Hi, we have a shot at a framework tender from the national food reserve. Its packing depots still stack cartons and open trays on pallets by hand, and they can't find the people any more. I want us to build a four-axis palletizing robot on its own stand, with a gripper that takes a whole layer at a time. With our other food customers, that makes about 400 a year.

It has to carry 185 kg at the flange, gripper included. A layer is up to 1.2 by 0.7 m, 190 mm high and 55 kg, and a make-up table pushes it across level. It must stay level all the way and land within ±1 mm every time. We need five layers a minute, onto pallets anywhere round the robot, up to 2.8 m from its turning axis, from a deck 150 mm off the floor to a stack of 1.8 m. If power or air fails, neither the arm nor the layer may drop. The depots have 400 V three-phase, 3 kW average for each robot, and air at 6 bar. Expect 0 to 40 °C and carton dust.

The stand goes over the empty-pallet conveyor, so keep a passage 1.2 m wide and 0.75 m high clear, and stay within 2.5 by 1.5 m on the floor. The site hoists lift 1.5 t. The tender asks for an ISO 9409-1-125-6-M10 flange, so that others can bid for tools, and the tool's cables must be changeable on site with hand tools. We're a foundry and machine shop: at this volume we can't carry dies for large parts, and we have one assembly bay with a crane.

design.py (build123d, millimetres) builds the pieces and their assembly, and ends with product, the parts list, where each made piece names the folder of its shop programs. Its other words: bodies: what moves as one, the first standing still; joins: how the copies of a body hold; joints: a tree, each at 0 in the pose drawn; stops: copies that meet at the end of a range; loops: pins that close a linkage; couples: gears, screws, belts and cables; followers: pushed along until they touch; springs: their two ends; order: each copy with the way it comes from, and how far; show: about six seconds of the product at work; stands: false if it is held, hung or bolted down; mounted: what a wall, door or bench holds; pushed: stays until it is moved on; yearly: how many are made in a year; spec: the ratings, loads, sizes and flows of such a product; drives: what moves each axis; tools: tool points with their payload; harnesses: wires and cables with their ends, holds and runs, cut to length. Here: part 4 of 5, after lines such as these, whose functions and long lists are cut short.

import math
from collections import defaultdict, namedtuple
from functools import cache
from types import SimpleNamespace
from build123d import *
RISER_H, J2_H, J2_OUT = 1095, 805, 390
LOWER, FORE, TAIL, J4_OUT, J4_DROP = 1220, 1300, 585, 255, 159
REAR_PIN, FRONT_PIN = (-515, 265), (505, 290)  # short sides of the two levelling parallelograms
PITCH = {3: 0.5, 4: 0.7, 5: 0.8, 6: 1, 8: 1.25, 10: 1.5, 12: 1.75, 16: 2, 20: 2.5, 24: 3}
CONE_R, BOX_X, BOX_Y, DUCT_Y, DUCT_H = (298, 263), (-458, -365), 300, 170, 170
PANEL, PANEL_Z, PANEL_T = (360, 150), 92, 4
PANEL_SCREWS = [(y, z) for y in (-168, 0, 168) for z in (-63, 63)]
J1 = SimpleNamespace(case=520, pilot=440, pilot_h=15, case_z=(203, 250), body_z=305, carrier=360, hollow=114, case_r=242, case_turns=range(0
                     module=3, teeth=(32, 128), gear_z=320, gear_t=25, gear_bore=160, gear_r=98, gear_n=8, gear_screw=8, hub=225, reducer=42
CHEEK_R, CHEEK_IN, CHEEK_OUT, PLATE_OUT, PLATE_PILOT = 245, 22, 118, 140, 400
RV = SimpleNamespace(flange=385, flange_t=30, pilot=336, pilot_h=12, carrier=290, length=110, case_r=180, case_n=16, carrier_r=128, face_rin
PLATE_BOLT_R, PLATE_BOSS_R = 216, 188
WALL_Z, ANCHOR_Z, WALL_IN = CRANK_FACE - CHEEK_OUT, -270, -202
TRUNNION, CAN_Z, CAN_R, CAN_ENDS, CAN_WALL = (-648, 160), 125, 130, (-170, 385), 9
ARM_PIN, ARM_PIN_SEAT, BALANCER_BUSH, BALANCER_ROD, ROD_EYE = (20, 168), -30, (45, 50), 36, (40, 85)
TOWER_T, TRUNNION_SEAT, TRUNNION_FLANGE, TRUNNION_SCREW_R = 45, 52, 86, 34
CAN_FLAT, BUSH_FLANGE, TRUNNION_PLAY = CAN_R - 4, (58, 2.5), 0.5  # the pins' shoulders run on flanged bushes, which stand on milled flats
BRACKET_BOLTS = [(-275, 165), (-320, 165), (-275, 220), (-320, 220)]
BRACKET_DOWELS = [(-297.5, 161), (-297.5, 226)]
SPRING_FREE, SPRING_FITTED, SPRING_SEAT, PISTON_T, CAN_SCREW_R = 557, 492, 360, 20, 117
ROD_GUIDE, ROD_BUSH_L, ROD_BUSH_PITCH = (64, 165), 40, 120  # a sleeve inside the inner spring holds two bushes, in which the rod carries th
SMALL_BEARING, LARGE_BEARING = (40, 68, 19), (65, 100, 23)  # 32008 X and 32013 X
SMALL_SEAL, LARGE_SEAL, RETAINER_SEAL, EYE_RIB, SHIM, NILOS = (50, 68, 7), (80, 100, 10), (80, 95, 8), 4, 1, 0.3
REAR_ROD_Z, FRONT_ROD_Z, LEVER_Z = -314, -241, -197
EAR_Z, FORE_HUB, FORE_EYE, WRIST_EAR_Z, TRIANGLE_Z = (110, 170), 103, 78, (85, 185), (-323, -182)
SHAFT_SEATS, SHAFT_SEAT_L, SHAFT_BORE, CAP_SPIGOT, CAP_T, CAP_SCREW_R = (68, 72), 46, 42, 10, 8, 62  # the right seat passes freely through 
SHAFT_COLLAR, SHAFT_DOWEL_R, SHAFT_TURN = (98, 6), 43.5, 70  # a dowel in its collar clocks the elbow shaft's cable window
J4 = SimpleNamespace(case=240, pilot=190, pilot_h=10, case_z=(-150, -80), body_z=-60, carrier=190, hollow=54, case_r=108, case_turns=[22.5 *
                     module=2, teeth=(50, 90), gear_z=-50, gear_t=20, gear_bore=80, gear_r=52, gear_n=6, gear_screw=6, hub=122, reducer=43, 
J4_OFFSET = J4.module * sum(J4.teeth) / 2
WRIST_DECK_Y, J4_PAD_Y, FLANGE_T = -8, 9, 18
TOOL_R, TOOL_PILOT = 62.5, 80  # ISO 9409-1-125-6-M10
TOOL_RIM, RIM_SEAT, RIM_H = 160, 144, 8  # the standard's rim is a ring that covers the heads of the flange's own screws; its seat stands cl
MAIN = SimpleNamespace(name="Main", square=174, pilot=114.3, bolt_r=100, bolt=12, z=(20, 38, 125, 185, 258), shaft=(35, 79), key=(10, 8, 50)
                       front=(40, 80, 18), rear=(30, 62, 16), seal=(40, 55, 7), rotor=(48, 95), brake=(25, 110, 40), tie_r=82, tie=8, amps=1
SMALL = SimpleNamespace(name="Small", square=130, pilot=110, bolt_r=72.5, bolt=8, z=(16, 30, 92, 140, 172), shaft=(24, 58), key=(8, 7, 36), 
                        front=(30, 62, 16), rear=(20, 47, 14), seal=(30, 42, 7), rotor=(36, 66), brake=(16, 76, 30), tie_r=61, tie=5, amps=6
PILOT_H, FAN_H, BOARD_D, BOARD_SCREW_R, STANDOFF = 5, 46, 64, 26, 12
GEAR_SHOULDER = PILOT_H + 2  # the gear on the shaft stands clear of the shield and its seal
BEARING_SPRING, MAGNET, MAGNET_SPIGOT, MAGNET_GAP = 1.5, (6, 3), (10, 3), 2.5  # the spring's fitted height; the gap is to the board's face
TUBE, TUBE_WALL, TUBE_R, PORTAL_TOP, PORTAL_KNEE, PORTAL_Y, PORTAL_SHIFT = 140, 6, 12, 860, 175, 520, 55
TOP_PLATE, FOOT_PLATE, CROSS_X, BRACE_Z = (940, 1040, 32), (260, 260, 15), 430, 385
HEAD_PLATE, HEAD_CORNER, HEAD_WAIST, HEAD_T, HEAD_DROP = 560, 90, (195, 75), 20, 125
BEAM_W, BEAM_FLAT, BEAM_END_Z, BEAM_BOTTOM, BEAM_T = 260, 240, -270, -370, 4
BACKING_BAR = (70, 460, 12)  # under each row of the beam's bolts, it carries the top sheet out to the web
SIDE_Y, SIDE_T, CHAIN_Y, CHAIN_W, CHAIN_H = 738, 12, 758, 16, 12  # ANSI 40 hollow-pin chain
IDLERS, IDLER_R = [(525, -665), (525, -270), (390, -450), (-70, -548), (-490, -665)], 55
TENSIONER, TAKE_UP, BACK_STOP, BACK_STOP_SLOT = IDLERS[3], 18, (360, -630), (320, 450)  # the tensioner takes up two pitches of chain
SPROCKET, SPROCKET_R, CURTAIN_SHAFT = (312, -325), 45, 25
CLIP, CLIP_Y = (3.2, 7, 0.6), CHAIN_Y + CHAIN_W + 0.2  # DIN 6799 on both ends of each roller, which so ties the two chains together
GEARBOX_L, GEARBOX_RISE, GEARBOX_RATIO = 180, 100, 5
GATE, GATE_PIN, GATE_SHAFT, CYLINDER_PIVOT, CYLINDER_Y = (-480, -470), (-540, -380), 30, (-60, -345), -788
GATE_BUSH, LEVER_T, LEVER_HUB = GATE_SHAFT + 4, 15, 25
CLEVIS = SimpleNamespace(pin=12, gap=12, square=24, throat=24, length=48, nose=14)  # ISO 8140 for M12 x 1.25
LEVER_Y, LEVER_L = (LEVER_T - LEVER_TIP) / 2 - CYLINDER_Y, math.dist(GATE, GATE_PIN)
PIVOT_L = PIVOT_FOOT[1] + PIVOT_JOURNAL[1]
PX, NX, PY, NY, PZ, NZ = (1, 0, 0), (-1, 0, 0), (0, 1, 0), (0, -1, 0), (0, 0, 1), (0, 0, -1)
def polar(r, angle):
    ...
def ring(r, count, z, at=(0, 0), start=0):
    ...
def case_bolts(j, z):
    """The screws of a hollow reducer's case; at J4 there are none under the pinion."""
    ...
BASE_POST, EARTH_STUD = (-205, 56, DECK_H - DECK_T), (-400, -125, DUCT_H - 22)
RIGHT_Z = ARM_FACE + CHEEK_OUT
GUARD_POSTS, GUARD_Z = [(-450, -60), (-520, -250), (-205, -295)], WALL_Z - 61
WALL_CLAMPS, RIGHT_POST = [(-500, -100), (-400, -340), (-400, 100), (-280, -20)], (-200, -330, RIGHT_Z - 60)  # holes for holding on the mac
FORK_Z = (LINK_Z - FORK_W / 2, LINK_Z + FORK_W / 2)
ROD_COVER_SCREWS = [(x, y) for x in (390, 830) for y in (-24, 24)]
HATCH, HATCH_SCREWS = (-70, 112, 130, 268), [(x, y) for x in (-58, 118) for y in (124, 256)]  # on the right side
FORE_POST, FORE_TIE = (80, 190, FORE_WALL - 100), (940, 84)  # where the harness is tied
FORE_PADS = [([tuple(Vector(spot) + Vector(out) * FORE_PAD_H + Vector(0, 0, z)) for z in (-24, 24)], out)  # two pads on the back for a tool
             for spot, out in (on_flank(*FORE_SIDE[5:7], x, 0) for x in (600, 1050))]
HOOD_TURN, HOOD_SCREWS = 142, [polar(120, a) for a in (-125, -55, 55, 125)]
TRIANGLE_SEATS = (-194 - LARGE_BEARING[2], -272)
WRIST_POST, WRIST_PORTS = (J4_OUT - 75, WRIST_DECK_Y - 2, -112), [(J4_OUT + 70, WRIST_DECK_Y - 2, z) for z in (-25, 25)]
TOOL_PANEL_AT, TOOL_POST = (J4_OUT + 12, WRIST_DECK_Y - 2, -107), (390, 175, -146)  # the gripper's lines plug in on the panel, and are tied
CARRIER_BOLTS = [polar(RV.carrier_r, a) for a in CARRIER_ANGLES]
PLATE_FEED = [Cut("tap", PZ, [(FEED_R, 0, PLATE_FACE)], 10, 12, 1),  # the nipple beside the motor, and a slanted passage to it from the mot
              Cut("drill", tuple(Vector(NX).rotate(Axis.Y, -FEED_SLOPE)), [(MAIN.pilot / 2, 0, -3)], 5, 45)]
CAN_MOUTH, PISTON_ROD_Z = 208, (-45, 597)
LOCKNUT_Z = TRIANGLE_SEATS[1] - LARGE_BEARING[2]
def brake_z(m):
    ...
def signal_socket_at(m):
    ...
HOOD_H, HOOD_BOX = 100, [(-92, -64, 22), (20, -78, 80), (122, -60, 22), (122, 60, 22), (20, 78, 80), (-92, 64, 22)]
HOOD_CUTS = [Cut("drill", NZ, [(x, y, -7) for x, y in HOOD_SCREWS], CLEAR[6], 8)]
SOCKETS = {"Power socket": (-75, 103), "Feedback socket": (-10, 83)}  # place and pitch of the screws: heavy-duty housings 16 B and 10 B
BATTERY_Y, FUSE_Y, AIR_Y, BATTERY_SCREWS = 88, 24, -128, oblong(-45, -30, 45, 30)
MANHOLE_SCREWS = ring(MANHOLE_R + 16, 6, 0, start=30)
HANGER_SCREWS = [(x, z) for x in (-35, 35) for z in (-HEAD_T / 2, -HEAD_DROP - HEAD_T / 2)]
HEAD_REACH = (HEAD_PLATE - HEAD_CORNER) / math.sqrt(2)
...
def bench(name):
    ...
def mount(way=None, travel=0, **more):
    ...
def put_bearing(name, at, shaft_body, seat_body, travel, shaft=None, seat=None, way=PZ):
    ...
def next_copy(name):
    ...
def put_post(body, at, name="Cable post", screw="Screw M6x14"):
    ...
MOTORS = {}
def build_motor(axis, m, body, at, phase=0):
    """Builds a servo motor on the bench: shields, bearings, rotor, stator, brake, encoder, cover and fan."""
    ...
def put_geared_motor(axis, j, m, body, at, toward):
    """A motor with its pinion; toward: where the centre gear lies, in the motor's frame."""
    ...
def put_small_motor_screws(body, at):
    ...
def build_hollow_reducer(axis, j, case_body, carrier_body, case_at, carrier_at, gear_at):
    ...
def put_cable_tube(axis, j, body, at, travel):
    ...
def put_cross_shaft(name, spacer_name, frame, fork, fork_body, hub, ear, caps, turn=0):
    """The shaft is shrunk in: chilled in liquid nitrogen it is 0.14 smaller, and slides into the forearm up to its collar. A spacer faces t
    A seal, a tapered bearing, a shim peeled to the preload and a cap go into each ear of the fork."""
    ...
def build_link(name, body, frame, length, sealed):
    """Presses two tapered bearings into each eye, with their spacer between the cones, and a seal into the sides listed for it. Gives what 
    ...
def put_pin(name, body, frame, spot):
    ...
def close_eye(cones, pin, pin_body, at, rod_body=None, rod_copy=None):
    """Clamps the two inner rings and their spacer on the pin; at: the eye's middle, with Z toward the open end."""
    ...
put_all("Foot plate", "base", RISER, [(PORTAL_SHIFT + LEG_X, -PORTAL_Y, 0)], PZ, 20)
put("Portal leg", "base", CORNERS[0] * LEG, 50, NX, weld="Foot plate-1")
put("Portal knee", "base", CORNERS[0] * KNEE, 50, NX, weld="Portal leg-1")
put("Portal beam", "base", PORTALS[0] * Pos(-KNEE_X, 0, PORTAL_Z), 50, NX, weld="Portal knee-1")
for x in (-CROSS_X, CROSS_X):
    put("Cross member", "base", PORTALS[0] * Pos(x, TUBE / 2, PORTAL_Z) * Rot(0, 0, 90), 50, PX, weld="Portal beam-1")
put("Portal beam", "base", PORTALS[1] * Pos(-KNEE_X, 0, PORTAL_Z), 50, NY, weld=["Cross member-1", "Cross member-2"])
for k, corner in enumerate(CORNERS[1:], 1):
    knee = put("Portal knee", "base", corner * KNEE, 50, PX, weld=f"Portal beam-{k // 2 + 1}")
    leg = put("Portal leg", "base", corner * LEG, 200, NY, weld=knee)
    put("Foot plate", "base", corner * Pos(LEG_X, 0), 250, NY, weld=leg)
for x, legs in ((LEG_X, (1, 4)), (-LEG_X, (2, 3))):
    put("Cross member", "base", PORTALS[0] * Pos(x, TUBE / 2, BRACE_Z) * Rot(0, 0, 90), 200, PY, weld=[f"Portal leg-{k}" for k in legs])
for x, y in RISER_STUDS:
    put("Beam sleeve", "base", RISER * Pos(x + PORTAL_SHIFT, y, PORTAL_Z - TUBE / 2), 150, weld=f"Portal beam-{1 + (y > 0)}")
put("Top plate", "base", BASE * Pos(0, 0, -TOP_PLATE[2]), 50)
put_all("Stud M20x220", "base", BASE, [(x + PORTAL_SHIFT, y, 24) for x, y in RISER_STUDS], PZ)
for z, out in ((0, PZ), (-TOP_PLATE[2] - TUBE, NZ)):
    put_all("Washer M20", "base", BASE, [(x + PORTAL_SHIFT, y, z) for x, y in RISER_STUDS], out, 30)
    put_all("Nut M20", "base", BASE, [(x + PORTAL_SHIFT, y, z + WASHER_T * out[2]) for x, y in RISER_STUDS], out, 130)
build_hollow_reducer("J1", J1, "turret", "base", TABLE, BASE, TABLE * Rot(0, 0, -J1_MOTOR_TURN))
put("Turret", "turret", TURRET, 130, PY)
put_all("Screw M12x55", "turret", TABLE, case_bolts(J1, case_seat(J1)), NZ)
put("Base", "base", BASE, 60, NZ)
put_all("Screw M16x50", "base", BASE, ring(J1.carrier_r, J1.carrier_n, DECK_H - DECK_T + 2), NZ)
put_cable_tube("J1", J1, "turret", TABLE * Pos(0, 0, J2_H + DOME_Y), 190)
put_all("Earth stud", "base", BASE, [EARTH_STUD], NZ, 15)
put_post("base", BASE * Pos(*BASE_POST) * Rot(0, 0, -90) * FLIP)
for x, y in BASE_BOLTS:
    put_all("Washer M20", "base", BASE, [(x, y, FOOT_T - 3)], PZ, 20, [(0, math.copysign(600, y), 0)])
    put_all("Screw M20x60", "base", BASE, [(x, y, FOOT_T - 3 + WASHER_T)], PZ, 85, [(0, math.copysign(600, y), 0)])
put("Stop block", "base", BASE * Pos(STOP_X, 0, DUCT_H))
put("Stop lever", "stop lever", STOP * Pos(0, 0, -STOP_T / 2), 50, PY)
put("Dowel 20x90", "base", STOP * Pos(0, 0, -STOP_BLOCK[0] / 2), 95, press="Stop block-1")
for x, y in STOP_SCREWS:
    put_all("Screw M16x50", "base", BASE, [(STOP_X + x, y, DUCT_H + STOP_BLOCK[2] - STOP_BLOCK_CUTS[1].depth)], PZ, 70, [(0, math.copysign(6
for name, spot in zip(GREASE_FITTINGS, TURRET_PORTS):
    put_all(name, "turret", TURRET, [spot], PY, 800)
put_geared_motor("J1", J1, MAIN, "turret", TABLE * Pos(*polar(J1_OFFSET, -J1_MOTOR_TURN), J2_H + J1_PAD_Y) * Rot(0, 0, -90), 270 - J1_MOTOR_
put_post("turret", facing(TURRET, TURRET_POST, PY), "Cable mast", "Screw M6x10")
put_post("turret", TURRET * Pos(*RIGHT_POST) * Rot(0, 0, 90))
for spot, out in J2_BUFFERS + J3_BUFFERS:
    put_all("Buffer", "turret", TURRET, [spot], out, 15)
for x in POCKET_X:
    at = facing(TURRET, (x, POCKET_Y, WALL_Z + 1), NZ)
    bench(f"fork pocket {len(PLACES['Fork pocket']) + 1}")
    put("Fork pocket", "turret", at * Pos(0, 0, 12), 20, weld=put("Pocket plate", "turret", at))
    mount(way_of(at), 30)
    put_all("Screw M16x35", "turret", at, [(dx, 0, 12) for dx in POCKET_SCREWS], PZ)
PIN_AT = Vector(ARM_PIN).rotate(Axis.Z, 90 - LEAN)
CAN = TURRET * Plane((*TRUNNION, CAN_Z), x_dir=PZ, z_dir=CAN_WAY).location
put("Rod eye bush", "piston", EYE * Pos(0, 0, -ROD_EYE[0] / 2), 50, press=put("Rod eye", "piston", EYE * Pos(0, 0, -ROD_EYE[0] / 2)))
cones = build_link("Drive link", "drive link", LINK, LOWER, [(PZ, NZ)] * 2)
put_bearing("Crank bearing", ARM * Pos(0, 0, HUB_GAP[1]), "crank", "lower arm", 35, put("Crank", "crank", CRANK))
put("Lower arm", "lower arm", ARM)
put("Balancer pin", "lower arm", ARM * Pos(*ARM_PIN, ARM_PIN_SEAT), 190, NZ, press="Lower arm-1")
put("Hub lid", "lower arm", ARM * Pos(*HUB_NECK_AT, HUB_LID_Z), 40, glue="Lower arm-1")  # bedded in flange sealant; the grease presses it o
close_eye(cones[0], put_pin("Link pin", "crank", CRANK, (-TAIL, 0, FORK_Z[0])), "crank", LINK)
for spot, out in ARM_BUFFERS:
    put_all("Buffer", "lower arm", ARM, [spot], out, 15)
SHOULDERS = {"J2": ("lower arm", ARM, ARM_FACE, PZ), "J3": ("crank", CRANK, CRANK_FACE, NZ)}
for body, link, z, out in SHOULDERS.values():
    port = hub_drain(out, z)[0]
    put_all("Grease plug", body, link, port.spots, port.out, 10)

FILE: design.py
for axis, (body, link, z, out) in SHOULDERS.items():
    hub, cheek = facing(link, (0, 0, z), out), facing(TURRET, (0, 0, z), out) * Rot(0, 0, 180 * (out == NZ))
    bench(f"{axis} reducer")
    step([place("Shoulder reducer case", body, hub), place("Shoulder reducer carrier", "turret", cheek)])
    put("Shoulder O-ring", body, hub * Pos(0, 0, -RV.pilot_h / 2), 15, NZ)
    mount(way_of(hub), 150)
    put_all("Screw M12x50", body, hub, ring(RV.case_r, RV.case_n, RV.flange_t), PZ)
    put("Carrier O-ring", "turret", cheek * Pos(0, 0, RV.length - 1.2), 15)
    put("Shoulder plate", "turret", cheek * Pos(0, 0, CHEEK_OUT), 30)
    put_all("Grease nipple", "turret", cheek * Pos(0, 0, CHEEK_OUT), PLATE_FEED[0].spots, PLATE_FEED[0].out, 10)
    put_all("Screw M16x55", "turret", cheek, [(x, y, PLATE_OUT) for x, y in CARRIER_BOLTS], PZ)
    put_all("Screw M16x40", "turret", cheek, ring(PLATE_BOLT_R, 12, CHEEK_OUT + 12, start=15), PZ)
    at = build_motor(axis, MAIN, "turret", cheek * Pos(0, 0, PLATE_OUT)).at
    put("Shoulder reducer input", f"{axis} rotor", at * Pos(0, 0, -GEAR_SHOULDER), 90, NZ)
    put_all("Screw M8x25", f"{axis} rotor", at, [(0, 0, -GEAR_SHOULDER - RV.screw_seat)], NZ, 90)
    mount(way_of(at), 160)
for axis in ("J1", "J2", "J3"):
    put_all("Screw M12x40", "turret", MOTORS[axis].at, ring(MAIN.bolt_r, 4, MAIN.z[0], start=45), PZ)

# ---- Balancer: a press closes the lid over the springs; screwing the rod into the eye lifts the piston off the lid, and the thin nut locks it
PISTON = CAN * Pos(0, 0, SPRING_SEAT - SPRING_FITTED)
LID = CAN * Pos(0, 0, CAN_ENDS[0]) * FLIP
bench("balancer")
put("Balancer can", "can", CAN)
for back, way in ((0, PZ), (ROD_BUSH_PITCH, NZ)):
    put("Rod bush", "can", CAN * Pos(0, 0, CAN_ENDS[1] - ROD_BUSH_L - back), 50, way, press="Balancer can-1")
for side in (PX, NX):
    put("Trunnion bush", "can", facing(CAN, (side[0] * CAN_FLAT, 0, 0), side), 30, press="Balancer can-1")
put("Outer spring", "can", PISTON, 560, NZ)  # the springs shorten with the stroke; they are listed with the can
put("Inner spring", "can", PISTON * Pos(0, 0, 10), 560, NZ)
put("Piston rod", "piston", PISTON, 700, NZ)
put("Piston", "piston", PISTON, 100, NZ)
put("Nut M24", "piston", PISTON * Pos(0, 0, -PISTON_T) * FLIP, 50)
put("Balancer lid", "can", LID, 20)
put_all("Sunk screw M10x30", "can", LID, ring(CAN_SCREW_R, 8, 13, start=22.5), PZ)
put("Thin nut M24", "piston", CAN * Pos(0, 0, (PIN_AT - Vector(TRUNNION)).length - ROD_EYE[1] - 12) * Rot(0, 0, 30), 60)
mount(way_of(CAN, NZ), 650)
for spot in BRACKET_DOWELS:
    put("Dowel 10x30", "turret", TURRET * Pos(*spot, RIGHT_Z - 15), 20, press="Turret-1")
put("Balancer bracket", "turret", TURRET, 30)
put_all("Screw M16x55", "turret", TURRET, [(x, y, RIGHT_Z + 28) for x, y in BRACKET_BOLTS], PZ)
for out in (PZ, NZ):
    at = facing(TURRET, (*TRUNNION, CAN_Z + out[2] * (CAN_R + 2 + TOWER_T)), out)
    put("Trunnion pin", "turret", at, 70)
    put_all("Sunk screw M6x20", "turret", at, ring(TRUNNION_SCREW_R, 4, CAP_T), PZ)
put("Rod cap", "can", LID * Pos(0, 0, 22), 15, glue="Balancer lid-1")  # in retaining compound, as on the rods

# ---- Forearm
put("Forearm", "forearm", FOREARM, 300, PY)
put("Dowel 5x16", "forearm", FOREARM * Pos(*polar(SHAFT_DOWEL_R, SHAFT_TURN), -FORE_HUB - 5), 90, NZ, press="Forearm-1")
for spots, out in FORE_PADS:
    put_all("Screw M8x10", "forearm", FOREARM, spots, out)
put_cross_shaft("Elbow shaft", "Elbow spacer", ARM * Pos(LOWER, 0), "Lower arm-1", "lower arm", FORE_HUB, EAR_Z[1], ("Elbow cap", "Elbow retainer"), SHAFT_TURN)
close_eye(cones[1], put_pin("Link pin", "forearm", FOREARM, (-TAIL, 0, FORK_Z[0])), "forearm", LINK * Pos(LOWER, 0))

# ---- Wrist
put("Wrist housing", "wrist", WRIST, 200, PX)
put_cross_shaft("Wrist shaft", "Wrist spacer", WRIST, "Wrist housing-1", "wrist", FORE_EYE, WRIST_EAR_Z[1], ("Wrist cap", "Wrist cap"))
bench("J4 reducer")
build_hollow_reducer("J4", J4, "wrist", "hand", SPINDLE, HAND, SPINDLE * Rot(0, 0, -90))
mount([0, 0, -1], 80)
put_all("Screw M8x65", "wrist", SPINDLE, case_bolts(J4, case_seat(J4)), NZ)  # 22 of thread; at 25 kN each, friction holds 4.5 kN m
put_cable_tube("J4", J4, "wrist", SPINDLE * Pos(0, 0, WRIST_DECK_Y), 140)
put_geared_motor("J4", J4, SMALL, "wrist", SPINDLE * Pos(0, -J4_OFFSET, J4_PAD_Y) * Rot(0, 0, 90), 0)
put_small_motor_screws("wrist", MOTORS["J4"].at)
put("Tool flange", "hand", GRIPPER, 20, NZ)
put_all("Sunk screw M8x25", "hand", GRIPPER, ring(J4.carrier_r, J4.carrier_n, RIM_H, start=22.5), NZ)
put("Flange rim", "hand", GRIPPER, 20, NZ, glue="Tool flange-1")  # in retaining compound, as on the rods; heat frees it
put_post("wrist", facing(WRIST, WRIST_POST, PY) * Rot(0, 0, -90))
put_post("wrist", facing(WRIST, TOOL_PANEL_AT, PY), "Tool panel")
TOOL_PORTS = {}
for (name, (h, y, _)), nut in zip(TOOL_SOCKETS.items(), ("Power socket nut", "Signal socket nut", "Holder nut", "Union nut")):
    at = facing(facing(WRIST, TOOL_PANEL_AT, PY), (POST_X, y, h), PX)
    TOOL_PORTS[name] = put(name, "wrist", at, 30), at
    put(nut, "wrist", at * Pos(0, 0, -BENT["Tool panel"].t) * FLIP, 30)
for name, spot in zip(GREASE_FITTINGS, WRIST_PORTS):
    put_all(name, "wrist", WRIST, [spot], PY, 10)

# ---- Front rod, triangular link, rear rod
pin = put_pin("Rod pin", "wrist", WRIST, (*FRONT_PIN, LEVER_Z))
cones = build_link("Front rod", "front rod", FRONT_ROD, FORE, [(NZ,), (PZ,)])
mount(way_of(FRONT_ROD, NZ), 70)
close_eye(cones[1], pin, "wrist", FRONT_ROD * Pos(FORE, 0) * FLIP, "front rod", "Front rod-1")
put("Triangle spacer", "forearm", TRIANGLE * Pos(0, 0, CAP_SPIGOT - EAR_Z[1]) * FLIP, 160)
bench("triangle")
put("Triangle", "triangle", TRIANGLE)
put_bearing("Bearing 32013", TRIANGLE * Pos(0, 0, TRIANGLE_SEATS[0]), "forearm", "triangle", 40, "Elbow shaft-1", "Triangle-1")
put("Pivot seal 80", "triangle", TRIANGLE * Pos(0, 0, TRIANGLE_SEATS[0] + LARGE_BEARING[2]), 20, press="Triangle-1")
put_bearing("Bearing 32013", TRIANGLE * Pos(0, 0, TRIANGLE_SEATS[1]) * FLIP, "forearm", "triangle", 60, "Elbow shaft-1", "Triangle-1")
mount(way_of(TRIANGLE, NZ), 140)
put("Nilos ring", "forearm", TRIANGLE * Pos(0, 0, LOCKNUT_Z) * FLIP, 35)
put("Locknut", "forearm", TRIANGLE * Pos(0, 0, LOCKNUT_Z - NILOS) * FLIP, 35)
close_eye(cones[0], put_pin("Front pin", "triangle", TRIANGLE, (*FRONT_PIN, TRIANGLE_Z[0])), "triangle", FRONT_ROD, "front rod", "Front rod-1")
pins = [put_pin("Rod pin", body, frame, (*REAR_PIN, ANCHOR_Z)) for body, frame in (("turret", TURRET), ("triangle", TRIANGLE))]
cones = build_link("Rear rod", "rear rod", REAR_ROD, LOWER, [(PZ,)] * 2)
mount(way_of(REAR_ROD, NZ), 70)
for eye, pin, body, x in zip(cones, pins, ("turret", "triangle"), (0, LOWER)):
    close_eye(eye, pin, body, REAR_ROD * Pos(x, 0) * FLIP, "rear rod", "Rear rod-1")

# ---- Gripper: head, welded beam, side plates, curtain drive, roller curtain and stop gate
SIDE = GRIPPER * Rot(90, 0, 0)  # X and Y as on a side plate, Z toward the near side
put("Dowel 10x30", "hand", GRIPPER * Pos(TOOL_R, 0, -15), 20, NZ, press="Tool flange-1")
put("Head plate", "hand", GRIPPER * Pos(0, 0, -HEAD_T), 30, NZ)
put_all("Screw M10x35", "hand", GRIPPER, ring(TOOL_R, 6, -HEAD_T, start=30), NZ)
HANGERS = [GRIPPER * Rot(0, 0, turn) * Pos(HEAD_REACH, 0) * Plane.YZ.location for turn in (45, 135, 225, 315)]
for at in HANGERS:
    put("Hanger", "hand", at, 20)
    put_all("Screw M8x25", "hand", at, [(x, z, 10) for x, z in HANGER_SCREWS[::2]], PZ)
bench("gripper beam")
put("Beam top", "hand", GRIPPER * Rot(0, 0, 90))
webs = [put("Beam side", "hand", GRIPPER * Pos(x, 0) * Plane.YZ.location, 30, NY, weld="Beam top-1") for x in (-BEAM_W / 2, BEAM_W / 2 - BEAM_T)]
for z, out in ((BEAM_Y, PZ), (-SIDE_Y, NZ)):
    put("Beam end", "hand", SIDE * Pos(0, 0, z), 20, out, weld=[*webs, "Beam top-1"])
put("Head plate", "hand", GRIPPER * Pos(0, 0, -HEAD_DROP - HEAD_T), 20)
put_all("Screw M8x50", "hand", GRIPPER, [(x, y, -HEAD_DROP) for x, y in BEAM_BOLTS], PZ)
BACKING_Z = BEAM_PATH[1][1] - BACKING_BAR[2]
for x in BEAM_BOLT_X:
    put("Backing bar", "hand", GRIPPER * Pos(x, 0, BACKING_Z), 30, NZ)
put_all("Lock nut M8", "hand", GRIPPER, [(x, y, BACKING_Z) for x, y in BEAM_BOLTS], NZ, 20)
put_post("hand", GRIPPER * Pos(*GRIPPER_POST, -HEAD_DROP) * Rot(0, 0, -90))
VALVE = GRIPPER * Pos(BEAM_W / 2, 0, VALVE_SCREWS[0][1]) * Plane.YZ.location
put("Valve box", "hand", VALVE, 20)
put_all("Screw M6x16", "hand", VALVE, [(y, 0, 4) for y, _ in VALVE_SCREWS], PZ)
put_all("Lock nut M6", "hand", VALVE, [(y, 0, -BEAM_T) for y, _ in VALVE_SCREWS], NZ, 15)
mount([0, 0, -1], 220)
for at in HANGERS:
    put_all("Screw M8x25", "hand", at, [(x, z, 10) for x, z in HANGER_SCREWS[1::2]], PZ)
OUTSIDE, DRIVE = SIDE_Y + SIDE_T, SIDE * Pos(*SPROCKET)


def put_side_plate(out):
    low = SIDE * Pos(0, 0, SIDE_Y if out == PZ else -OUTSIDE)
    plate = put("Side plate", "hand", low, 70, out)
    put_all("Button screw M8x25", "hand", SIDE, [(x, z, out[2] * OUTSIDE) for x, z in BEAM_END_SCREWS], out)
    put_bearing("Bearing 6005", low * Pos(*SPROCKET), "curtain", "hand", 70, "Curtain shaft-1", plate, out)
    put("Gate bush", "hand", low * Pos(*GATE), 70, out, press=plate)


put_side_plate(NZ)
GEARBOX = DRIVE * Pos(0, 0, -SIDE_Y)
CURTAIN_MOTOR = GEARBOX * Pos(0, GEARBOX_RISE, GEARBOX_L) * Rot(0, 0, 180)
build_motor("curtain", SMALL, "hand", CURTAIN_MOTOR)
step([place("Gearbox case", "hand", GEARBOX), place("Gearbox output", "curtain", GEARBOX), place("Gearbox input", "curtain rotor", CURTAIN_MOTOR)], way_of(GEARBOX, NZ), 62)
put_small_motor_screws("hand", CURTAIN_MOTOR)
mount(path=[way_of(GEARBOX, move) for move in ((0, 0, 5), (300, 0, 0))])
put_all("Button screw M8x25", "hand", SIDE, [(x, z, -OUTSIDE) for x, z in GEARBOX_SCREWS], NZ)
put("Curtain shaft", "curtain", DRIVE, 160)
put("Dowel 6x40", "curtain", facing(DRIVE, (-20, 0, -OUTPUT_PIN_Y), PX), 45, press=["Curtain shaft-1", "Gearbox output-1"])
GATE_AT = SIDE * Pos(*GATE) * Rot(0, 0, GATE_TURN)
bench("gate")
put("Gate flap", "gate", GRIPPER * Pos(GATE[0] + GATE_SHAFT / 2, 0, GATE[1] + 6) * Plane.YZ.location, 20, weld=put("Gate shaft", "gate", GATE_AT))
for out in (PZ, NZ):
    put("Gate collar", "gate", facing(GATE_AT, (0, 0, out[2] * (SIDE_Y - 15.5)), out), 80, clamp="Gate shaft-1")
mount(way_of(SIDE), 40)
put("Back stop", "hand", SIDE * Pos(*BACK_STOP), 40)
put_all("Button screw M8x30", "hand", SIDE * Pos(*BACK_STOP), [(x, z, -OUTSIDE) for x, z in BACK_STOP_SCREWS], NZ)
put_side_plate(PZ)
put_all("Button screw M8x30", "hand", SIDE * Pos(*BACK_STOP), [(x, z, OUTSIDE) for x, z in BACK_STOP_SCREWS], PZ)
LEVER = GATE_AT * Pos(0, 0, LEVER_Y)
put("Gate lever", "gate", LEVER * Pos(0, 0, -LEVER_T / 2), 30)
put("Dowel 8x50", "gate", facing(LEVER, (0, -LEVER_HUB, 0), PY), 55, press=["Gate shaft-1", "Gate lever-1"])
CYLINDER = SIDE * Plane((*CYLINDER_PIVOT, -CYLINDER_Y), x_dir=Vector(GATE_PIN) - Vector(CYLINDER_PIVOT), z_dir=PZ).location
PIVOT, PIVOT_BACK = SIDE * Pos(*CYLINDER_PIVOT, OUTSIDE), SIDE * Pos(*CYLINDER_PIVOT, BEAM_Y) * FLIP
bench("gate cylinder")
step([place("Cylinder barrel", "barrel", CYLINDER), place("Cylinder rod", "cylinder rod", CYLINDER)])
put("Cylinder pivot", "hand", PIVOT, 30, NZ)
mount(way_of(SIDE, PY), 40)
put("Washer M10", "hand", PIVOT * Pos(0, 0, PIVOT_L), 10)
put("Screw M10x90", "hand", PIVOT * Pos(0, 0, PIVOT_L + 2), 95)
put("Washer M10", "hand", PIVOT_BACK, 20)
put("Lock nut M10", "hand", PIVOT_BACK * Pos(0, 0, 2), 20)
put("Dowel 12x24", "gate", SIDE * Pos(*GATE_PIN, -CYLINDER_Y - CLEVIS.square / 2), 35, press="Gate lever-1")
WHEELS = []
for out in (NZ, PZ):
    for spot in IDLERS:
        at = facing(SIDE, (*spot, out[2] * OUTSIDE), out)
        inside = at * Pos(0, 0, -SIDE_T) * FLIP
        if spot == TENSIONER:
            put("Tension sleeve", "hand", at, 10)
            WHEELS.append((put("Tension idler", next_copy("Tension idler").lower(), at * Pos(0, 0, 3.25), 30), at))
            put("Washer M10", "hand", at * Pos(0, 0, 28), 10)
            put("Screw M10x55", "hand", at * Pos(0, 0, 30), 60)
            put("Washer M10", "hand", inside, 20)
            put("Lock nut M10", "hand", inside * Pos(0, 0, 2), 20)
        else:
            WHEELS.append((put("Idler", next_copy("Idler").lower(), at * Pos(0, 0, 0.25), 10), at))
            put("Idler axle", "hand", at, 45)
            put("Thin nut M12", "hand", inside, 10)
    sprocket = put("Sprocket", "curtain", facing(DRIVE, (0, 0, out[2] * CHAIN_Y), out), 50)
    put("Dowel 6x40", "curtain", facing(DRIVE, (-20, 0, out[2] * SPROCKET_PIN_Y), PX), 45, press=["Curtain shaft-1", sprocket])
    step([place("Chain", "hand", SIDE * Pos(0, 0, out[2] * (CHAIN_Y + CHAIN_W / 2)))], in_place="threaded")  # laid round the wheels open, and closed by its connecting link
    if out == NZ:  # the rollers ride in the chains' hollow pins and travel with them; chains and rollers are listed with the hand
        put_all("Roller", "hand", SIDE, [(x, z, 0) for x, z in roller_spots()], PZ, CHAIN_W + 3, [(600, 0, 0)])
step([place("Roller clip", "hand", facing(SIDE, (x, z, out[2] * CLIP_Y), out)) for out in (NZ, PZ) for x, z in roller_spots()], way_of(SIDE, PX), 8)
for turn in (0, 180):
    at = GRIPPER * Pos(sum(RAIL_X) / 2, 0) * Rot(0, 0, turn) * Pos(0, OUTSIDE)
    put("Chain rail", "hand", at, 30, PY)
    put_all("Washer M6", "hand", at, RAIL_CUTS[0].spots, PY, 10)
    put_all("Screw M6x45", "hand", at * Pos(0, 1.6), RAIL_CUTS[0].spots, PY)

put_post("forearm", FOREARM * Pos(*FORE_POST) * Rot(0, 0, -90), screw="Button screw M6x12")
TOOL_TIE = WRIST * Pos(*TOOL_POST) * Rot(0, 0, 45)
put_post("wrist", TOOL_TIE)

# ---- Covers and connector panel, after the harness
GUARD = TURRET * Pos(-361, 0, GUARD_Z) * Rot(0, 0, 90)
HOOD = TRIANGLE * Pos(0, 0, TRIANGLE_Z[0]) * Rot(0, 0, HOOD_TURN)
put_all("Guard standoff", "turret", TURRET, [(x, y, WALL_Z + 1) for x, y in GUARD_POSTS], NZ, 15)
put("Cable guard", "turret", GUARD, 60, NZ)
put_all("Screw M6x14", "turret", TURRET, [(x, y, GUARD_Z) for x, y in GUARD_POSTS], NZ)
put("Rod cover", "rear rod", REAR_ROD * Pos(0, 0, -30) * FLIP, 20)
put_all("Button screw M4x10", "rear rod", REAR_ROD, [(x, y, -32) for x, y in ROD_COVER_SCREWS], NZ)
put("Elbow hood", "triangle", HOOD, 20, NZ)
put_all("Screw M6x20", "triangle", HOOD, HOOD_CUTS[0].spots, NZ)
put("Forearm hatch", "forearm", FOREARM * Pos(0, 0, 100), 5)
put_all("Button screw M6x12", "forearm", FOREARM, [(x, y, 103) for x, y in HATCH_SCREWS], PZ)
put("Riser hatch", "base", BASE * Pos(0, 0, -TOP_PLATE[2]) * FLIP, 160)
put_all("Screw M6x10", "base", BASE * Pos(0, 0, -TOP_PLATE[2] - FLAT["Riser hatch"].t), MANHOLE_SCREWS, NZ)

PANEL_FACE = BASE * Plane((BOX_X[0] - PANEL_T, 0, PANEL_Z), x_dir=NY, z_dir=NX).location
bench("connector panel")
put("Connector plate", "base", PANEL_FACE * Pos(0, 0, -PANEL_T))
for name, (y, pitch) in SOCKETS.items():
    put(name, "base", PANEL_FACE * Pos(y, 0), 70)
    put_all("Screw M4x8", "base", PANEL_FACE, [(u, v, 4) for u, v, _ in socket_screws(y, pitch)], PZ)
put("Battery box", "base", PANEL_FACE * Pos(BATTERY_Y, 0), 70)
put_all("Screw M4x8", "base", PANEL_FACE, [(BATTERY_Y + u, v, 4) for u, v, _ in BATTERY_SCREWS], PZ)
AIR_INLET = next_copy("Air union")
for name, nut, y in (("Air union", "Union nut", AIR_Y), ("Fuse holder", "Holder nut", FUSE_Y)):
    put(name, "base", PANEL_FACE * Pos(y, 0), 35)
    put(nut, "base", PANEL_FACE * Pos(y, 0, -PANEL_T) * FLIP, 35)
mount(way_of(PANEL_FACE), 80)
put_all("Screw M6x14", "base", PANEL_FACE, [(y, z, 0) for y, z in PANEL_SCREWS], PZ)
put_all("D cell", "base", PANEL_FACE, [(BATTERY_Y + x, y, -57.5) for x, y, _ in CELLS], PZ, 70)
put("Battery lid", "base", PANEL_FACE * Pos(BATTERY_Y, 0, 4), 10)
put_all("Screw M4x16", "base", PANEL_FACE, [(BATTERY_Y, 0, 10)], PZ)


# ======================================================================== wiring
# The servo amplifiers, the supplies and the two-channel stop circuit stand in the controller's cabinet; a stop takes away motor power and brake supply.
# Power socket:    400 V from one amplifier for each motor, each to a round plug with U on 1, V on 2, W on 6 and the leading earth contact in place 3.
#                  J1, J2 and J3: 2.1 N m/A, so 17 A (48 A for a second) on 40 A contacts, 4 x 6 and M40; above 2900 rpm the amplifier weakens the field of the buried magnets.
#                  J4 and the curtain: 1.5 N m/A, so 6 A on 16 A contacts, 4 x 1 and M23; 363 V of back EMF at 4000 rpm.
# Feedback socket: for each motor one screened cable to an M12 plug, with 5 V 0.1 A and RS-485 for the encoder and a switched 24 V 1 A for the brake;
#                  24 V 0.4 A for each fan; 24 V for the gate's valve and pressure switch. Screens end in the plugs' shells and in the socket's clamp.
# Battery box:     6 V through a 0.5 A fuse. Plus and minus each reach all five encoders from a splice, also with the controller unplugged; each encoder watches the voltage.
# Earth:           from the power socket's earth bar to a stud in the base, and with each motor's cable to its housing, and so to turret, wrist and gripper.
# Air union:       6 bar to the 5/2 valve, and on to both ends of the gate's cylinder; without current the valve keeps the gate shut.
# Tool panel:      the gripper's four lines, which J4 twists and which are wear parts, plug in on the wrist. Both hollow axes are laid without twist at mid travel.
PHASES = (("U", "1", "brown"), ("V", "2", "black"), ("W", "6", "grey"), ("PE", "3", "green-yellow"))
VALVE_CORES = (("+24V", "brown"), ("air on", "white"), ("0V", "blue"), ("gate", "black"))
SIGNALS = (("+5V", "red", 0.1), ("GND", "black", 0.1), ("A", "green", 0.02), ("B", "yellow", 0.02), ("BAT", "pink", 0.01), ("brake +", "brown", 1), ("brake -", "blue", 1))


def end(on, by, frame, at, out, **more):
    return {"on": on, "by": by, "at": point(frame, *at), "out": way_of(frame, out), **more}


def tie(on, frame, at, along):
    later = {"after": on} if on in ("Cable guard-1", "Rod cover-1", "Elbow hood-1") else {}
    return {**({"tie": on} if on else {}), **later, "at": point(frame, *at), "along": way_of(frame, along)}


def led(frame, *spots):
    return [point(frame, *spot) for spot in spots]


def panel_end(name, across, contacts):
    (y, pitch), down = SOCKETS[name], len(contacts) // across
    pins = {str(pin): point(PANEL_FACE, y + 24 * (k % across / (across - 1) - 0.5), (pitch - 35) * (k // across / (down - 1) - 0.5), -16) for k, pin in enumerate(contacts)}
    return end(f"{name}-1", "spring", PANEL_FACE, (y, 0, -16), NZ, pins=pins)


def net(axis, signal):
    return signal if signal in ("+5V", "GND", "BAT") else f"{axis} {signal}"


def motor_harness(axis, motor):
    """Inside a motor: encoder board and brake to the signal socket."""
    m, at = motor.size, motor.at
    (_, y, z), top, gap = signal_socket_at(m), brake_z(m) + m.brake[2], -m.brake[1] / 2 - 6
    pins = {str(k): point(at, u, y + 9, z + v) for k, (u, v, _) in enumerate(ring(2.8, 7, 0), 1)}
    return {"name": f"{axis} motor leads", "after": motor.board,
            "ends": {"board": {"board": motor.board, "ref": "J1"}, "socket": end(motor.socket, "lead", at, (0, y + 9, z), PY, pins=pins),
                     "brake": end(motor.brake, "solder", at, (*polar(m.brake[1] / 2, -45), top - 3), (*polar(1, -95), 0), row=way_of(at))},
            "runs": [["board", 70 if m is MAIN else 45, *led(at, (0, gap + 4, top + 7), (0, gap, top - 5)), "socket"], ["brake", 65 if m is MAIN else 50, *led(at, (*polar(-gap - 2, -70), z)), "socket"]],
            "wires": [[signal, f"board.{k}" if k < 6 else f"brake.{k - 5}", f"socket.{k}", f"AWG26 {colour} PTFE", amps] for k, (signal, colour, amps) in enumerate(SIGNALS, 1)]}


def panel_rear(name, pins):
    copy, at = TOOL_PORTS[name]
    return end(copy, "solder", at, (0, 0, -9), NZ, pins={str(k): point(at, *spot) for k, spot in enumerate(ring(TOOL_SOCKETS[name][2] / 4, pins, -9), 1)})


def panel_front(name, by, z, out=PZ):
    return end(TOOL_PORTS[name][0], by, TOOL_PORTS[name][1], (0, 0, z), out)


def loose_end(by, at, along):
    return {"by": by, "at": point(BASE, *at), "along": way_of(BASE, along)}


ENDS = {"power": panel_end("Power socket", 3, [*range(1, 16), *(f"PE{k}" for k in range(1, 7))]), "feedback": panel_end("Feedback socket", 6, range(1, 43)),
        "cores": loose_end("strip", (-365, 8, 91), PX), "GND": loose_end("splice", (-415, 30, 55), (-0.6, 0.3, -0.7)), "BAT": loose_end("splice", (-415, -10, 55), (-0.6, -0.3, -0.7)),
        "fuse": end("Fuse holder-1", "solder", PANEL_FACE, (FUSE_Y, 0, -32), NZ, row=[0, 0, 1]), "earth": end("Earth stud-1", "ring M6", BASE * Pos(*EARTH_STUD), (0, 0, -5), PX, row=[0, 0, -1]),
        "battery": end("Battery box-1", "solder", PANEL_FACE, (BATTERY_Y, 0, -61), NZ, row=[0, 0, 1]), "air": end(AIR_INLET, "fitting", PANEL_FACE, (AIR_Y, 0, -22), NZ),
        "tool power": panel_rear("Tool power socket", 6), "tool signal": panel_rear("Signal socket", 7), "tool valve": panel_rear("Valve socket", 4), "tool air": panel_front("Air union", "fitting", -22, NZ)}
TOOL_ENDS = {"power": panel_front("Tool power socket", "M23 6", 22), "signal": panel_front("Signal socket", "M12 8", 16), "control": panel_front("Valve socket", "M8 4", 12),
             "air": panel_front("Air union", "fitting", 14), "valve": end("Valve box-1", "M8 4", VALVE, (70, 30, 60), PX), "valve air": end("Valve box-1", "fitting", VALVE, (70, -30, 60), PX)}
HOSE = {"kind": "blue PU hose 6x4", "d": 6}
CABLES, TOOL_CABLES = [HOSE | {"from": "air", "to": "tool air"}], [HOSE | {"from": "air", "to": "valve air"}]
for cables, start, pins, to in ((CABLES, "feedback", (33, 41, 34, 42), "tool valve"), (TOOL_CABLES, "control", (1, 2, 3, 4), "valve")):
    cables.append({"kind": "4x0.25 robot cable", "from": start, "to": to, "cores": [[signal, str(pin), str(j), colour, 0.1] for j, (pin, (signal, colour)) in enumerate(zip(pins, VALVE_CORES), 1)]})
WIRES = [["cells", "battery.1", "fuse.1", "AWG22 red", 0.05], ["BAT", "fuse.2", "BAT.1", "AWG22 red", 0.05],
         ["GND", "battery.2", "GND.1", "AWG22 black", 0.05], ["GND", "GND.1", "feedback.2", "AWG22 black", 0.5], ["PE", "power.PE6", "earth.1", "4 mm2 green-yellow"]]
for k, (axis, motor) in enumerate(MOTORS.items()):
    (x, y, z), on_tool = signal_socket_at(motor.size), axis == "curtain"
    ends, to = (TOOL_ENDS, "tool") if on_tool else (ENDS, axis)
    ends[f"{axis} power"] = end(motor.stator, f"M{motor.size.plug} 6", motor.at, power_socket_at(motor.size), NY, fitted_in_place=axis == "J4")
    ends[f"{axis} signal"] = end(motor.socket, "M12 8", motor.at, (x, y - 16, z), NY)
    power = {"kind": f"4x{motor.size.mm2} torsion robot cable 600 V", "from": "power", "to": f"{to} power",
             "cores": [[f"{axis} {phase}", str(3 * k + j), pin, colour, motor.size.amps] if j < 4 else [phase, f"PE{k + 1}", pin, colour, 0] for j, (phase, pin, colour) in enumerate(PHASES, 1)]}
    signals = {"kind": "8x0.25 screened twisted-pair robot cable", "from": "cores", "to": f"{to} signal",
               "cores": [[net(axis, signal), str(7 * k + j), str(j), colour, amps] for j, (signal, colour, amps) in enumerate(SIGNALS, 1)]}
    CABLES += [power, signals]
    WIRES += [[name, f"cores.{core}", f"{name}.1" if name in ("GND", "BAT") else f"feedback.{6 * k + j - (j > 5)}", f"0.25 mm2 {colour}", amps]
              for j, (name, core, _, colour, amps) in enumerate(signals["cores"], 1)]
    if on_tool:
        TOOL_CABLES += [cable | {"from": start, "to": f"{axis} {start}", "cores": [[name, pin, pin, *rest] for name, _, pin, *rest in cable["cores"]]} for start, cable in (("power", power), ("signal", signals))]
    if motor.fan:
        ENDS[f"{axis} fan"] = end(motor.fan, "M8 3", motor.at * Pos(0, 0, MAIN.z[4]), FAN_SOCKET, NY)
        CABLES.append({"kind": "2x0.25 robot cable", "from": "feedback", "to": f"{axis} fan", "cores": [["+24V", str(35 + 2 * k), "1", "brown", 0.4], ["0V", str(36 + 2 * k), "3", "blue", 0.4]]})
HOLDS = {"base": tie("Cable post-1", BASE, (BASE_POST[0], 2, 88), PX), "mast": tie("Cable mast-1", TURRET, (-J2_OUT - 25, -270, 0), PY),
         "rear": tie(None, TURRET, (-640, -150, 90), (-0.6, -0.2, 0.8)),
         "right": tie("Cable post-2", TURRET, (RIGHT_POST[0], RIGHT_POST[1] + POST_X + 8, RIGHT_POST[2] + 82), PX), "left": tie("Cable guard-1", TURRET, (-250, -280, GUARD_Z - 8), PX),
         "guard": tie("Cable guard-1", TURRET, (-489, -25, GUARD_Z + 17), PY),
         "rod foot": tie("Rod cover-1", REAR_ROD, (248, 0, -50), PX), "rod head": tie("Rod cover-1", REAR_ROD, (LOWER - 248, 0, -50), PX),
         **{f"channel {k}": {"by": "tape", "on": "Rear rod-1", **tie(None, REAR_ROD, (x, 0, -10), PX)} for k, x in ((1, 430), (2, LOWER - 430))},
         "hood": tie("Elbow hood-1", HOOD, (148, 0, 21 - HOOD_H), PX),
         "elbow": tie("Cable post-5", FOREARM, (FORE_POST[0], FORE_POST[1] - 21, FORE_POST[2] + 81), PX), "tip": tie("Forearm-1", FOREARM, (*FORE_TIE, 50), PX),
         "wrist": tie("Cable post-3", WRIST, (WRIST_POST[0], 70, WRIST_POST[2] + 21), PX)}
TOOL_HOLDS = {"lever": tie("Cable post-6", TOOL_TIE, (22, 0, 40), PY), "hand": tie("Cable post-4", GRIPPER, (GRIPPER_POST[0], GRIPPER_POST[1] - POST_X - 8, -85), PX)}
RUNS = [["power", 300, "base"], ["feedback", 85, "cores"], ["cores", 165, "base"], ["cores", 72, "GND"], ["cores", 72, "BAT"],
        ["battery", 330, "base"], ["air", 330, "base"], ["fuse", 300, "base"], ["earth", 290, *led(BASE, (-335, -95, 125), (-285, -15, 95)), "base"],
        ["base", 1240, *led(BASE, (-110, 30, 70), (-30, 160, 45), (110, 160, 35), (195, 40, 35), (150, -70, 45), (55, -55, 85), (5, -5, 190), (0, 0, 380)), "mast"],
        ["mast", 360, *led(TURRET, (-450, -160, 5), (-550, -120, 25)), "rear"],
        ["rear", 315, *led(TURRET, (-725, -235, 175), (-705, -298, 228)), "J1 power"], ["rear", 225, *led(TURRET, (-665, -205, 190)), "J1 signal"], ["rear", 210, *led(TURRET, (-650, -145, 195)), "J1 fan"],
        ["mast", 530, *led(TURRET, (-390, -180, 50), (-325, -190, 170), (-310, -260, 280)), "right"],
        ["right", 285, *led(TURRET, (-50, -285, 385)), "J2 power"], ["right", 375, *led(TURRET, (-50, -275, 440)), "J2 signal"], ["right", 465, *led(TURRET, (-50, -270, 510)), "J2 fan"],
        ["mast", 505, *led(TURRET, (-395, -175, -60), (-345, -190, -200), (-325, -235, -305)), "left"],
        ["left", 312, *led(TURRET, (-60, -278, -365)), "J3 power"], ["left", 380, *led(TURRET, (-55, -260, -420)), "J3 signal"], ["left", 450, *led(TURRET, (-55, -255, -490)), "J3 fan"],
        ["mast", 605, *led(TURRET, (-405, -160, -60), (-380, -185, -190), (-410, -200, -280), (-480, -130, -298)), "guard"],
        ["guard", 650, *led(TURRET, (-495, 60, -315), (-529, 184, -380), (-520, 278, -390)), "rod foot"],
        ["rod foot", 189, *led(REAR_ROD, (355, 0, -20)), "channel 1", 361, "channel 2", 189, *led(REAR_ROD, (LOWER - 355, 0, -20)), "rod head"],
        ["rod head", 765, *led(TRIANGLE, (-555, 165, -378), (-451, 257, -392), (-269, 200, -398)), "hood"],
        ["hood", 750, *led(HOOD, (45, 0, -68)), *led(FOREARM, (0, 0, -300), (0, -6, -70), (2, 5, -20), (12, 40, 15), (5, 115, 15)), "elbow"],
        ["elbow", 890, *led(FOREARM, (420, 170, 0), (820, 92, 48)), "tip"],
        ["tip", 680, *led(FOREARM, (1080, 35, 30), (1160, 62, 5), (1200, 125, -20), (1290, 175, -65)), "wrist"],
        ["wrist", 525, *led(WRIST, (300, 70, -55), (420, 70, -15), (480, 80, 60), (460, 80, 130)), "J4 power"], ["wrist", 480, *led(WRIST, (300, 90, -55), (400, 115, -15), (450, 130, 70)), "J4 signal"],
        ["wrist", 116, "tool power"], ["wrist", 114, "tool signal"], ["wrist", 119, "tool valve"], ["wrist", 109, "tool air"]]
TOOL_RUNS = [["power", 165, *led(WRIST, (435, 130, -98)), "lever"], ["signal", 232, *led(WRIST, (445, 110, -98)), "lever"],
             ["control", 198, *led(WRIST, (432, 128, -116)), "lever"], ["air", 270, *led(WRIST, (445, 110, -116)), "lever"],
             ["lever", 1355, *led(WRIST, (340, 232, -75), (275, 205, -20), (J4_OUT, 120, 0), (J4_OUT, -160, 0)),
              *led(GRIPPER, (25, -50, -80), (-50, -135, -100), (-160, -40, -100), (-120, 100, -100)), "hand"],
             ["hand", 540, *led(GRIPPER, (290, 200, -60), (312, 400, -5)), "curtain power"], ["hand", 475, *led(GRIPPER, (295, 195, -75), (315, 360, -45)), "curtain signal"],
             ["hand", 445, *led(GRIPPER, (310, 140, -130), (270, 180, -215)), "valve"], ["hand", 520, *led(GRIPPER, (320, 135, -150), (270, 170, -275)), "valve air"]]
COVERS = {"rod foot": "grey conduit 23", "hood": "grey conduit 23", **dict.fromkeys(("base", "guard", "rod head", "tip"), "ties"), **dict.fromkeys(("elbow", "wrist", "hand"), "braid")}


def covered(runs):
    return [{"via": run, "cover": COVERS[run[-1]]} if run[-1] in COVERS else run for run in runs]


HARNESSES = [*(motor_harness(axis, motor) for axis, motor in MOTORS.items()),
             {"name": "Arm", "after": "Guard standoff-3", "ends": ENDS, "holds": HOLDS, "cables": CABLES, "wires": WIRES, "runs": covered(RUNS)},
             {"name": "Tool", "ends": TOOL_ENDS, "holds": TOOL_HOLDS, "cables": TOOL_CABLES, "runs": covered(TOOL_RUNS)},
             {"name": "Gate hoses", "ends": {"open": end("Valve box-1", "fitting", VALVE, (-70, 40, 30), NX), "rod end": end("Cylinder barrel-1", "fitting", CYLINDER, (PISTON_X + 10, -CYLINDER_HALF, 0), NY),
                                             "shut": end("Valve box-1", "fitting", VALVE, (-70, 40, 55), NX), "cap end": end("Cylinder barrel-1", "fitting", CYLINDER, (45, -CYLINDER_HALF, 0), NY)},
              "holds": {"beam": tie("Beam side-2", GRIPPER, (BEAM_W / 2 + 3, *HOSE_TIE), PY)},
              "runs": [["open", 420, "beam"], ["shut", 425, "beam"], ["beam", 745, *led(GRIPPER, (145, -650, -235), (60, -765, -235), (-220, -790, -250)), "rod end"],
                       ["beam", 545, *led(GRIPPER, (140, -650, -228), (70, -745, -225), (-50, -775, -235)), "cap end"]],
              "cables": [HOSE | {"from": port, "to": side} for port, side in (("open", "rod end"), ("shut", "cap end"))]},
             {"name": "Air supply", "ends": {"union": end(AIR_INLET, "fitting", PANEL_FACE, (AIR_Y, 0, 14), PZ), "shop": {"by": "open", "at": point(RISER, -570, -640, 520), "out": [0, 0, 1]}},
              "holds": {"beam": {"by": "tape", "on": "Portal beam-1", "at": point(BASE, -530, -PORTAL_Y, 3 - TOP_PLATE[2]), "along": way_of(BASE, PY)}},
              "runs": [["union", 770, *led(BASE, (-590, 60, 85), (-570, -200, 50)), "beam", 665, *led(BASE, (-530, -600, -28), (-530, -660, -110)), "shop"]],
              "cables": [HOSE | {"from": "union", "to": "shop"}]}]


# ======================================================================== pieces
YELLOW, GREY, BLUE, BLACK, STEEL, ALU = "#f2cb0c paint", "#55595c paint", "#1d2678 paint", "#17181a paint", "steel", "aluminium"
IRON, CAST_ALU, TOUGH, CASE_STEEL, MILD, PLATE_ALU, SHEET_ALU = ("ductile iron", "aluminium A356", "alloy steel 42CrMo4", "case-hardening steel 16MnCr5", "mild steel S235", "aluminium 6061-T6",
                                                                 "aluminium 5052-H32")
MADE = [(IRON, GREY, ["Base"]),
        (IRON, YELLOW, ["Turret", "Lower arm", "Crank", "Drive link", "Rear rod", "Front rod", "Shoulder plate", "Balancer can", "Balancer lid", "Balancer bracket"]),
        (IRON, "cast iron", ["Piston"]),
        (CAST_ALU, YELLOW, ["Forearm", "Triangle", "Wrist housing", "Elbow hood"]),
        (CAST_ALU, BLACK, ["Main front shield", "Main rear shield", "Small front shield", "Small rear shield"]),
        ("PA6-GF30", "#d22b26 plastic", ["Main encoder cover", "Small encoder cover"]),
        ("FR4", "green", ["Encoder board"]),
        (TOUGH, "blackened steel", ["Rod pin", "Link pin", "Front pin", "Trunnion pin", "Tool flange", "Flange rim"]),
        (TOUGH, STEEL, ["Elbow shaft", "Wrist shaft", "Balancer pin", "Piston rod", "Rod eye", "Main motor shaft", "Small motor shaft", "Link bush", "End washer", "Pinion washer", "Elbow spacer", "Wrist spacer"]),
        (TOUGH, STEEL, ["Triangle spacer", "Cone spacer"]),
        ("rubber NBR", "black rubber", ["Main cover gasket", "Small cover gasket"]),
        (TOUGH, STEEL, ["J1 centre gear", "Tension sleeve", "Cylinder pivot"]),
        (TOUGH, BLACK, ["Stop lever"]),
        (CASE_STEEL, STEEL, ["J1 pinion", "J4 centre gear", "J4 pinion"]),
        ("spring steel", "blackened steel", ["Outer spring", "Inner spring"]),
        (MILD, STEEL, ["J1 cable tube", "J4 cable tube", "Hub lid"]),
        (MILD, BLACK, ["Fork pocket", "Pocket plate", "Stop block"]),
        (MILD, YELLOW, ["Rod cover", "Cable guard", "Cable post", "Cable mast", "Forearm hatch", "Tool panel"]),
        (MILD, GREY, ["Connector plate"]),
        (MILD, BLUE, ["Portal beam", "Portal knee", "Portal leg", "Cross member", "Beam sleeve", "Foot plate", "Top plate", "Riser hatch"]),
        (PLATE_ALU, BLACK, ["Elbow cap", "Elbow retainer", "Wrist cap", "Rod cap"]),
        (PLATE_ALU, ALU, ["Head plate", "Hanger", "Side plate", "Beam end", "Backing bar", "Gate lever", "Gate shaft", "Back stop", "Magnet holder"]),
        (SHEET_ALU, ALU, ["Beam top", "Beam side", "Gate flap"]),
        ("stainless steel 304", "stainless steel", ["Curtain shaft"]),
        ("acetal (POM)", "white plastic", ["Idler", "Tension idler", "Chain rail"])]
PIECES = {name: {"folder": name.lower().replace(" ", "_"), "material": material, "finish": finish} for material, finish, names in MADE for name in names}


def thread(d, z0, z1, male=True, pitch=None):
    return {"male": male, "d": d, "pitch": pitch or PITCH[d], "from": [0, 0, z0], "to": [0, 0, z1]}


def tapped(cuts):
    return [{"male": False, "d": c.d, "pitch": PITCH[c.d], "from": list(s), "to": list(Vector(s) - Vector(c.out) * c.depth)} for c in cuts if c.kind == "tap" for s in c.spots]


def buy(name, what, grams, finish=STEEL, material="steel", threads=()):
    PIECES[name] = {"bought": what, "finish": finish, "material": material, "grams": grams, **({"threads": list(threads)} if threads else {})}


PIECES["Piston rod"]["threads"] = [thread(24, PISTON_ROD_Z[0], -15), thread(24, PISTON_ROD_Z[1] - 57, PISTON_ROD_Z[1])]
PIECES["Rod eye"]["threads"] = tapped(FLAT["Rod eye"].cuts)
STANDARDS = {"Screw": "ISO4762", "Sunk screw": "ISO10642", "Button screw": "ISO7380", "Nut": "ISO4032", "Thin nut": "ISO4035", "Lock nut": "ISO7040", "Washer": "ISO7089", "Dowel": "ISO2338", "Stud": "ROD"}

for name in PLACES:
    kind, _, size = name.rpartition(" ")
    if kind in STANDARDS:
        PIECES[name] = {"bought": f"{STANDARDS[kind]} {size}", **({"finish": "blackened steel"} if "crew" in kind and size != "M20x60" else {})}
PIECES["Roller clip"] = {"bought": f"DIN6799 {CLIP[0]}"}
buy("Washer M6", "large washer 6.4 x 18 x 1.6, ISO 7093", 3, "zinc steel")
buy("Nut M24", "prevailing-torque nut M24, ISO 7042", 120, threads=[thread(24, 0, 21.5, False)])
buy("Bearing shim", "laminated shim ring 91 x 100 x 1", 10)
buy("Nilos ring", "Nilos ring 32013 XAV", 10, "zinc steel")
buy("Locknut", "self-locking bearing nut KM13, M65 x 2", 200, threads=[thread(65, 0, 12, False, 2)])
for name, what, grams in (("Bearing 32008", "tapered roller bearing 32008 X", 270), ("Bearing 32013", "tapered roller bearing 32013 X", 630), ("Crank bearing", "ball bearing 6218-2RS C3", 2200),
                          ("Bearing 6005", "ball bearing 6005-2RS", 80), ("Main front bearing", "ball bearing 6208-2Z", 370), ("Main rear bearing", "ball bearing 6206-2Z", 200),
                          ("Small front bearing", "ball bearing 6206-2RS", 200), ("Small rear bearing", "ball bearing 6204-2Z", 110)):
    buy(f"{name} inner", what, round(0.6 * grams))
    buy(f"{name} outer", what, round(0.4 * grams))
SEALS = {"Pivot seal 50": SMALL_SEAL, "Pivot seal 80": LARGE_SEAL, "Retainer seal": RETAINER_SEAL,
         "Main motor seal": MAIN.seal, "Small motor seal": SMALL.seal, "J1 tube seal": (J1.tube, J1.seal, 12), "J4 tube seal": (J4.tube, J4.seal, 8)}
for name, size in SEALS.items():
    buy(name, "radial shaft seal {} x {} x {}, NBR".format(*size), size[1] // 3, "black rubber", "rubber NBR")
O_RINGS = {"Shoulder O-ring": (RV.pilot - 5, 3), "J1 O-ring": (J1.pilot - 5, 3), "J4 O-ring": (J4.pilot - 5, 3), "Main motor O-ring": (114, 2.4), "Small motor O-ring": (110, 2.4),
           "Carrier O-ring": (RV.face_ring, 3), "J1 tube O-ring": (J1.tube + 1.6, 2.4), "J4 tube O-ring": (J4.tube + 1.6, 2.4)}
for name, size in O_RINGS.items():
    PIECES[name] = {"bought": "ORING {}x{}".format(*size)}
for name, what, grams, taps in (("Shoulder", f"two-stage cycloidal reducer with main bearings, 6000 N m, 15000 N m to start and stop, i = {RV.ratio}", (28000, 46000, 1300), (RV_TAPS, [])),
                                ("J1", f"hollow cycloidal reducer with main bearings, 6000 N m, 15000 N m to start and stop, i = {J1.reducer}", (45000, 57000, 9000), (carrier_taps(J1), input_taps(J1))),
                                ("J4", f"hollow cycloidal reducer with main bearings, 980 N m, 2450 N m to start and stop, i = {J4.reducer}", (8000, 9700, 1800), (carrier_taps(J4), input_taps(J4)))):
    for piece, mass, cuts in zip(("case", "carrier", "input"), grams, ([], *taps)):
        buy(f"{name} reducer {piece}", what, mass, BLACK if piece == "case" else STEEL, threads=tapped(cuts))
for m, rating, holds, grams in ((MAIN, f"5.5 kW, 36 N m and {MAIN.amps} A with fan, 100 N m peak", 40, (11500, 3400, 2300, 300)), (SMALL, f"1.8 kW, 9 N m and {SMALL.amps} A, 30 N m peak", 12, (4600, 1100, 800, 100))):
    motor, brake = f"frameless AC servo motor 400 V, 4000 rpm at most, {rating}", f"spring-applied brake 24 V, {holds} N m"
    buy(f"{m.name} stator", motor, grams[0], BLACK)
    buy(f"{m.name} rotor", motor, grams[1])
    buy(f"{m.name} brake", brake, grams[2], threads=tapped(brake_taps(m)))
    buy(f"{m.name} brake disc", brake, grams[3])
    buy(f"{m.name} wave washer", f"wave washer for a {m.rear[1]} mm bearing, 3 mm free, {4 * m.rear[0]} N at {BEARING_SPRING} mm", 3, "blackened steel", "spring steel")
    buy(f"{m.name} key", "parallel key DIN 6885 A {} x {} x {}".format(*m.key), round(math.prod(m.key) * 0.0075))
for axis, j in (("J1", J1), ("J4", J4)):
    buy(f"{axis} tube bush", f"push-in cable protection bush for a {j.tube - 2 * j.tube_wall} mm bore", j.tube // 7, "black plastic", "PA6")
buy("Fan", "motor cooling fan 24 V 10 W", 700, "black plastic", "PBT-GF30")
buy("Signal socket", "M12 panel socket with leads, 8 pins, M16 x 1.5", 18, "nickel", "brass", [thread(16, 0, -9, pitch=1.5)])
buy("Tool power socket", "M23 panel socket, 5 pins and earth, 630 V 28 A, M20 x 1.5", 60, "nickel", "brass", [thread(20, 0, -9, pitch=1.5)])
buy("Valve socket", "M8 panel socket, 4 pins, M12 x 1", 9, "nickel", "brass", [thread(12, 0, -9, pitch=1)])
for name, d in (("Power socket nut", 20), ("Signal socket nut", 16)):
    buy(name, f"thin nut M{d} x 1.5", d // 5, "nickel", "brass", [thread(d, 0, 3, False, 1.5)])
buy("Encoder magnet", "diametric magnet 6 x 3", 0.6, "nickel")
buy("Board standoff", "hexagon standoff M3 x 12, male and female", 2, "brass", "brass", [thread(3, 0, -6), thread(3, STANDOFF, STANDOFF - 7.5, False)])
buy("Guard standoff", "hexagon standoff M6 x 60, male and female", 38, "zinc steel", threads=[thread(6, 0, -10), thread(6, 60, 45, False)])
buy("Buffer", "rubber buffer 50 x 20 with M10 stud", 85, "black rubber", "rubber NR", [thread(10, 0, -12)])
buy("Grease nipple", "grease nipple M10 x 1, DIN 71412", 8, "zinc steel", threads=[thread(10, 0, -7, pitch=1)])
buy("Grease plug", "taper plug M10 x 1, DIN 909", 7, "zinc steel", threads=[thread(10, 0, -7, pitch=1)])
buy("Power socket", "modular heavy-duty panel socket 16 B, 500 V: 9 contacts of 40 A, 6 of 16 A, and a leading earth contact with a 6-way earth bar", 320, "grey paint", "aluminium")
buy("Feedback socket", "heavy-duty panel socket 10 B, 42 pins, 250 V 10 A, with a clamp for screens", 220, "grey paint", "aluminium")
buy("Battery box", "panel battery holder for four D cells, 6 V, with contacts", 110, "black plastic", "ABS", tapped(BATTERY_TAPS))
buy("Battery lid", "lid of the battery holder, with contacts", 35, "black plastic", "ABS")
buy("D cell", "alkaline cell LR20, 1.5 V", 140)
buy("Fuse holder", "panel fuse holder M12 x 1 with fuse 5 x 20, 0.5 A", 9, "black plastic", "PA66", [thread(12, 0, -10, pitch=1)])
buy("Holder nut", "thin nut M12 x 1", 1.4, "nickel", "brass", [thread(12, 0, 3, False, 1)])
buy("Earth stud", "earth stud M6 with toothed washer and two nuts", 11, "brass", "brass", [thread(6, 0, -10)])
buy("Air union", "bulkhead push-in union for 6 mm hose, M14 x 1", 25, "nickel", "brass", [thread(14, 0, -22, pitch=1)])
buy("Union nut", "thin nut M14 x 1", 3, "nickel", "brass", [thread(14, 0, 4, False, 1)])
for name, size, grams in (("Rod eye bush", "45 x 50 x 40", 110), ("Trunnion bush", "45 x 50 x 20 with flange 58 x 2.5", 70), ("Rod bush", "36 x 40 x 40", 70), ("Gate bush", "30 x 34 x 12", 18)):
    buy(name, f"PTFE-lined bronze plain bush {size}", grams, "bronze", "bronze")
for piece, grams in (("case", 5200), ("output", 900), ("input", 500)):
    buy(f"Gearbox {piece}", f"parallel-shaft servo gearbox with hollow shaft, i = {GEARBOX_RATIO}", grams, BLACK, threads=tapped(GEARBOX_TAPS) * (piece == "case"))
buy("Chain", "hollow-pin roller chain ANSI 40 HP, with connecting link", 1900, "blackened steel")
buy("Sprocket", "sprocket ANSI 40, 25 teeth, bore 25", 550)
buy("Roller", "carbon-fibre conveyor roller 32 x 1435, with bearings and 4 mm stub axles", 420, "black plastic", "carbon fibre")
buy("Idler axle", "shoulder screw 16 x 25, M12, ISO 7379", 85, threads=[thread(12, 0, -18)])
buy("Gate collar", "slit clamp collar 30 x 54 x 15", 64, ALU, "aluminium")
buy("Cylinder barrel", "compact pneumatic cylinder ISO 21287, 50 x 145, double acting, with a 2000 N end lock at full stroke, rod 16 extended by 15, rear eye MP6 and clevis ISO 8140 M12 x 1.25", 2000, ALU, "aluminium")
buy("Cylinder rod", PIECES["Cylinder barrel"]["bought"], 600)
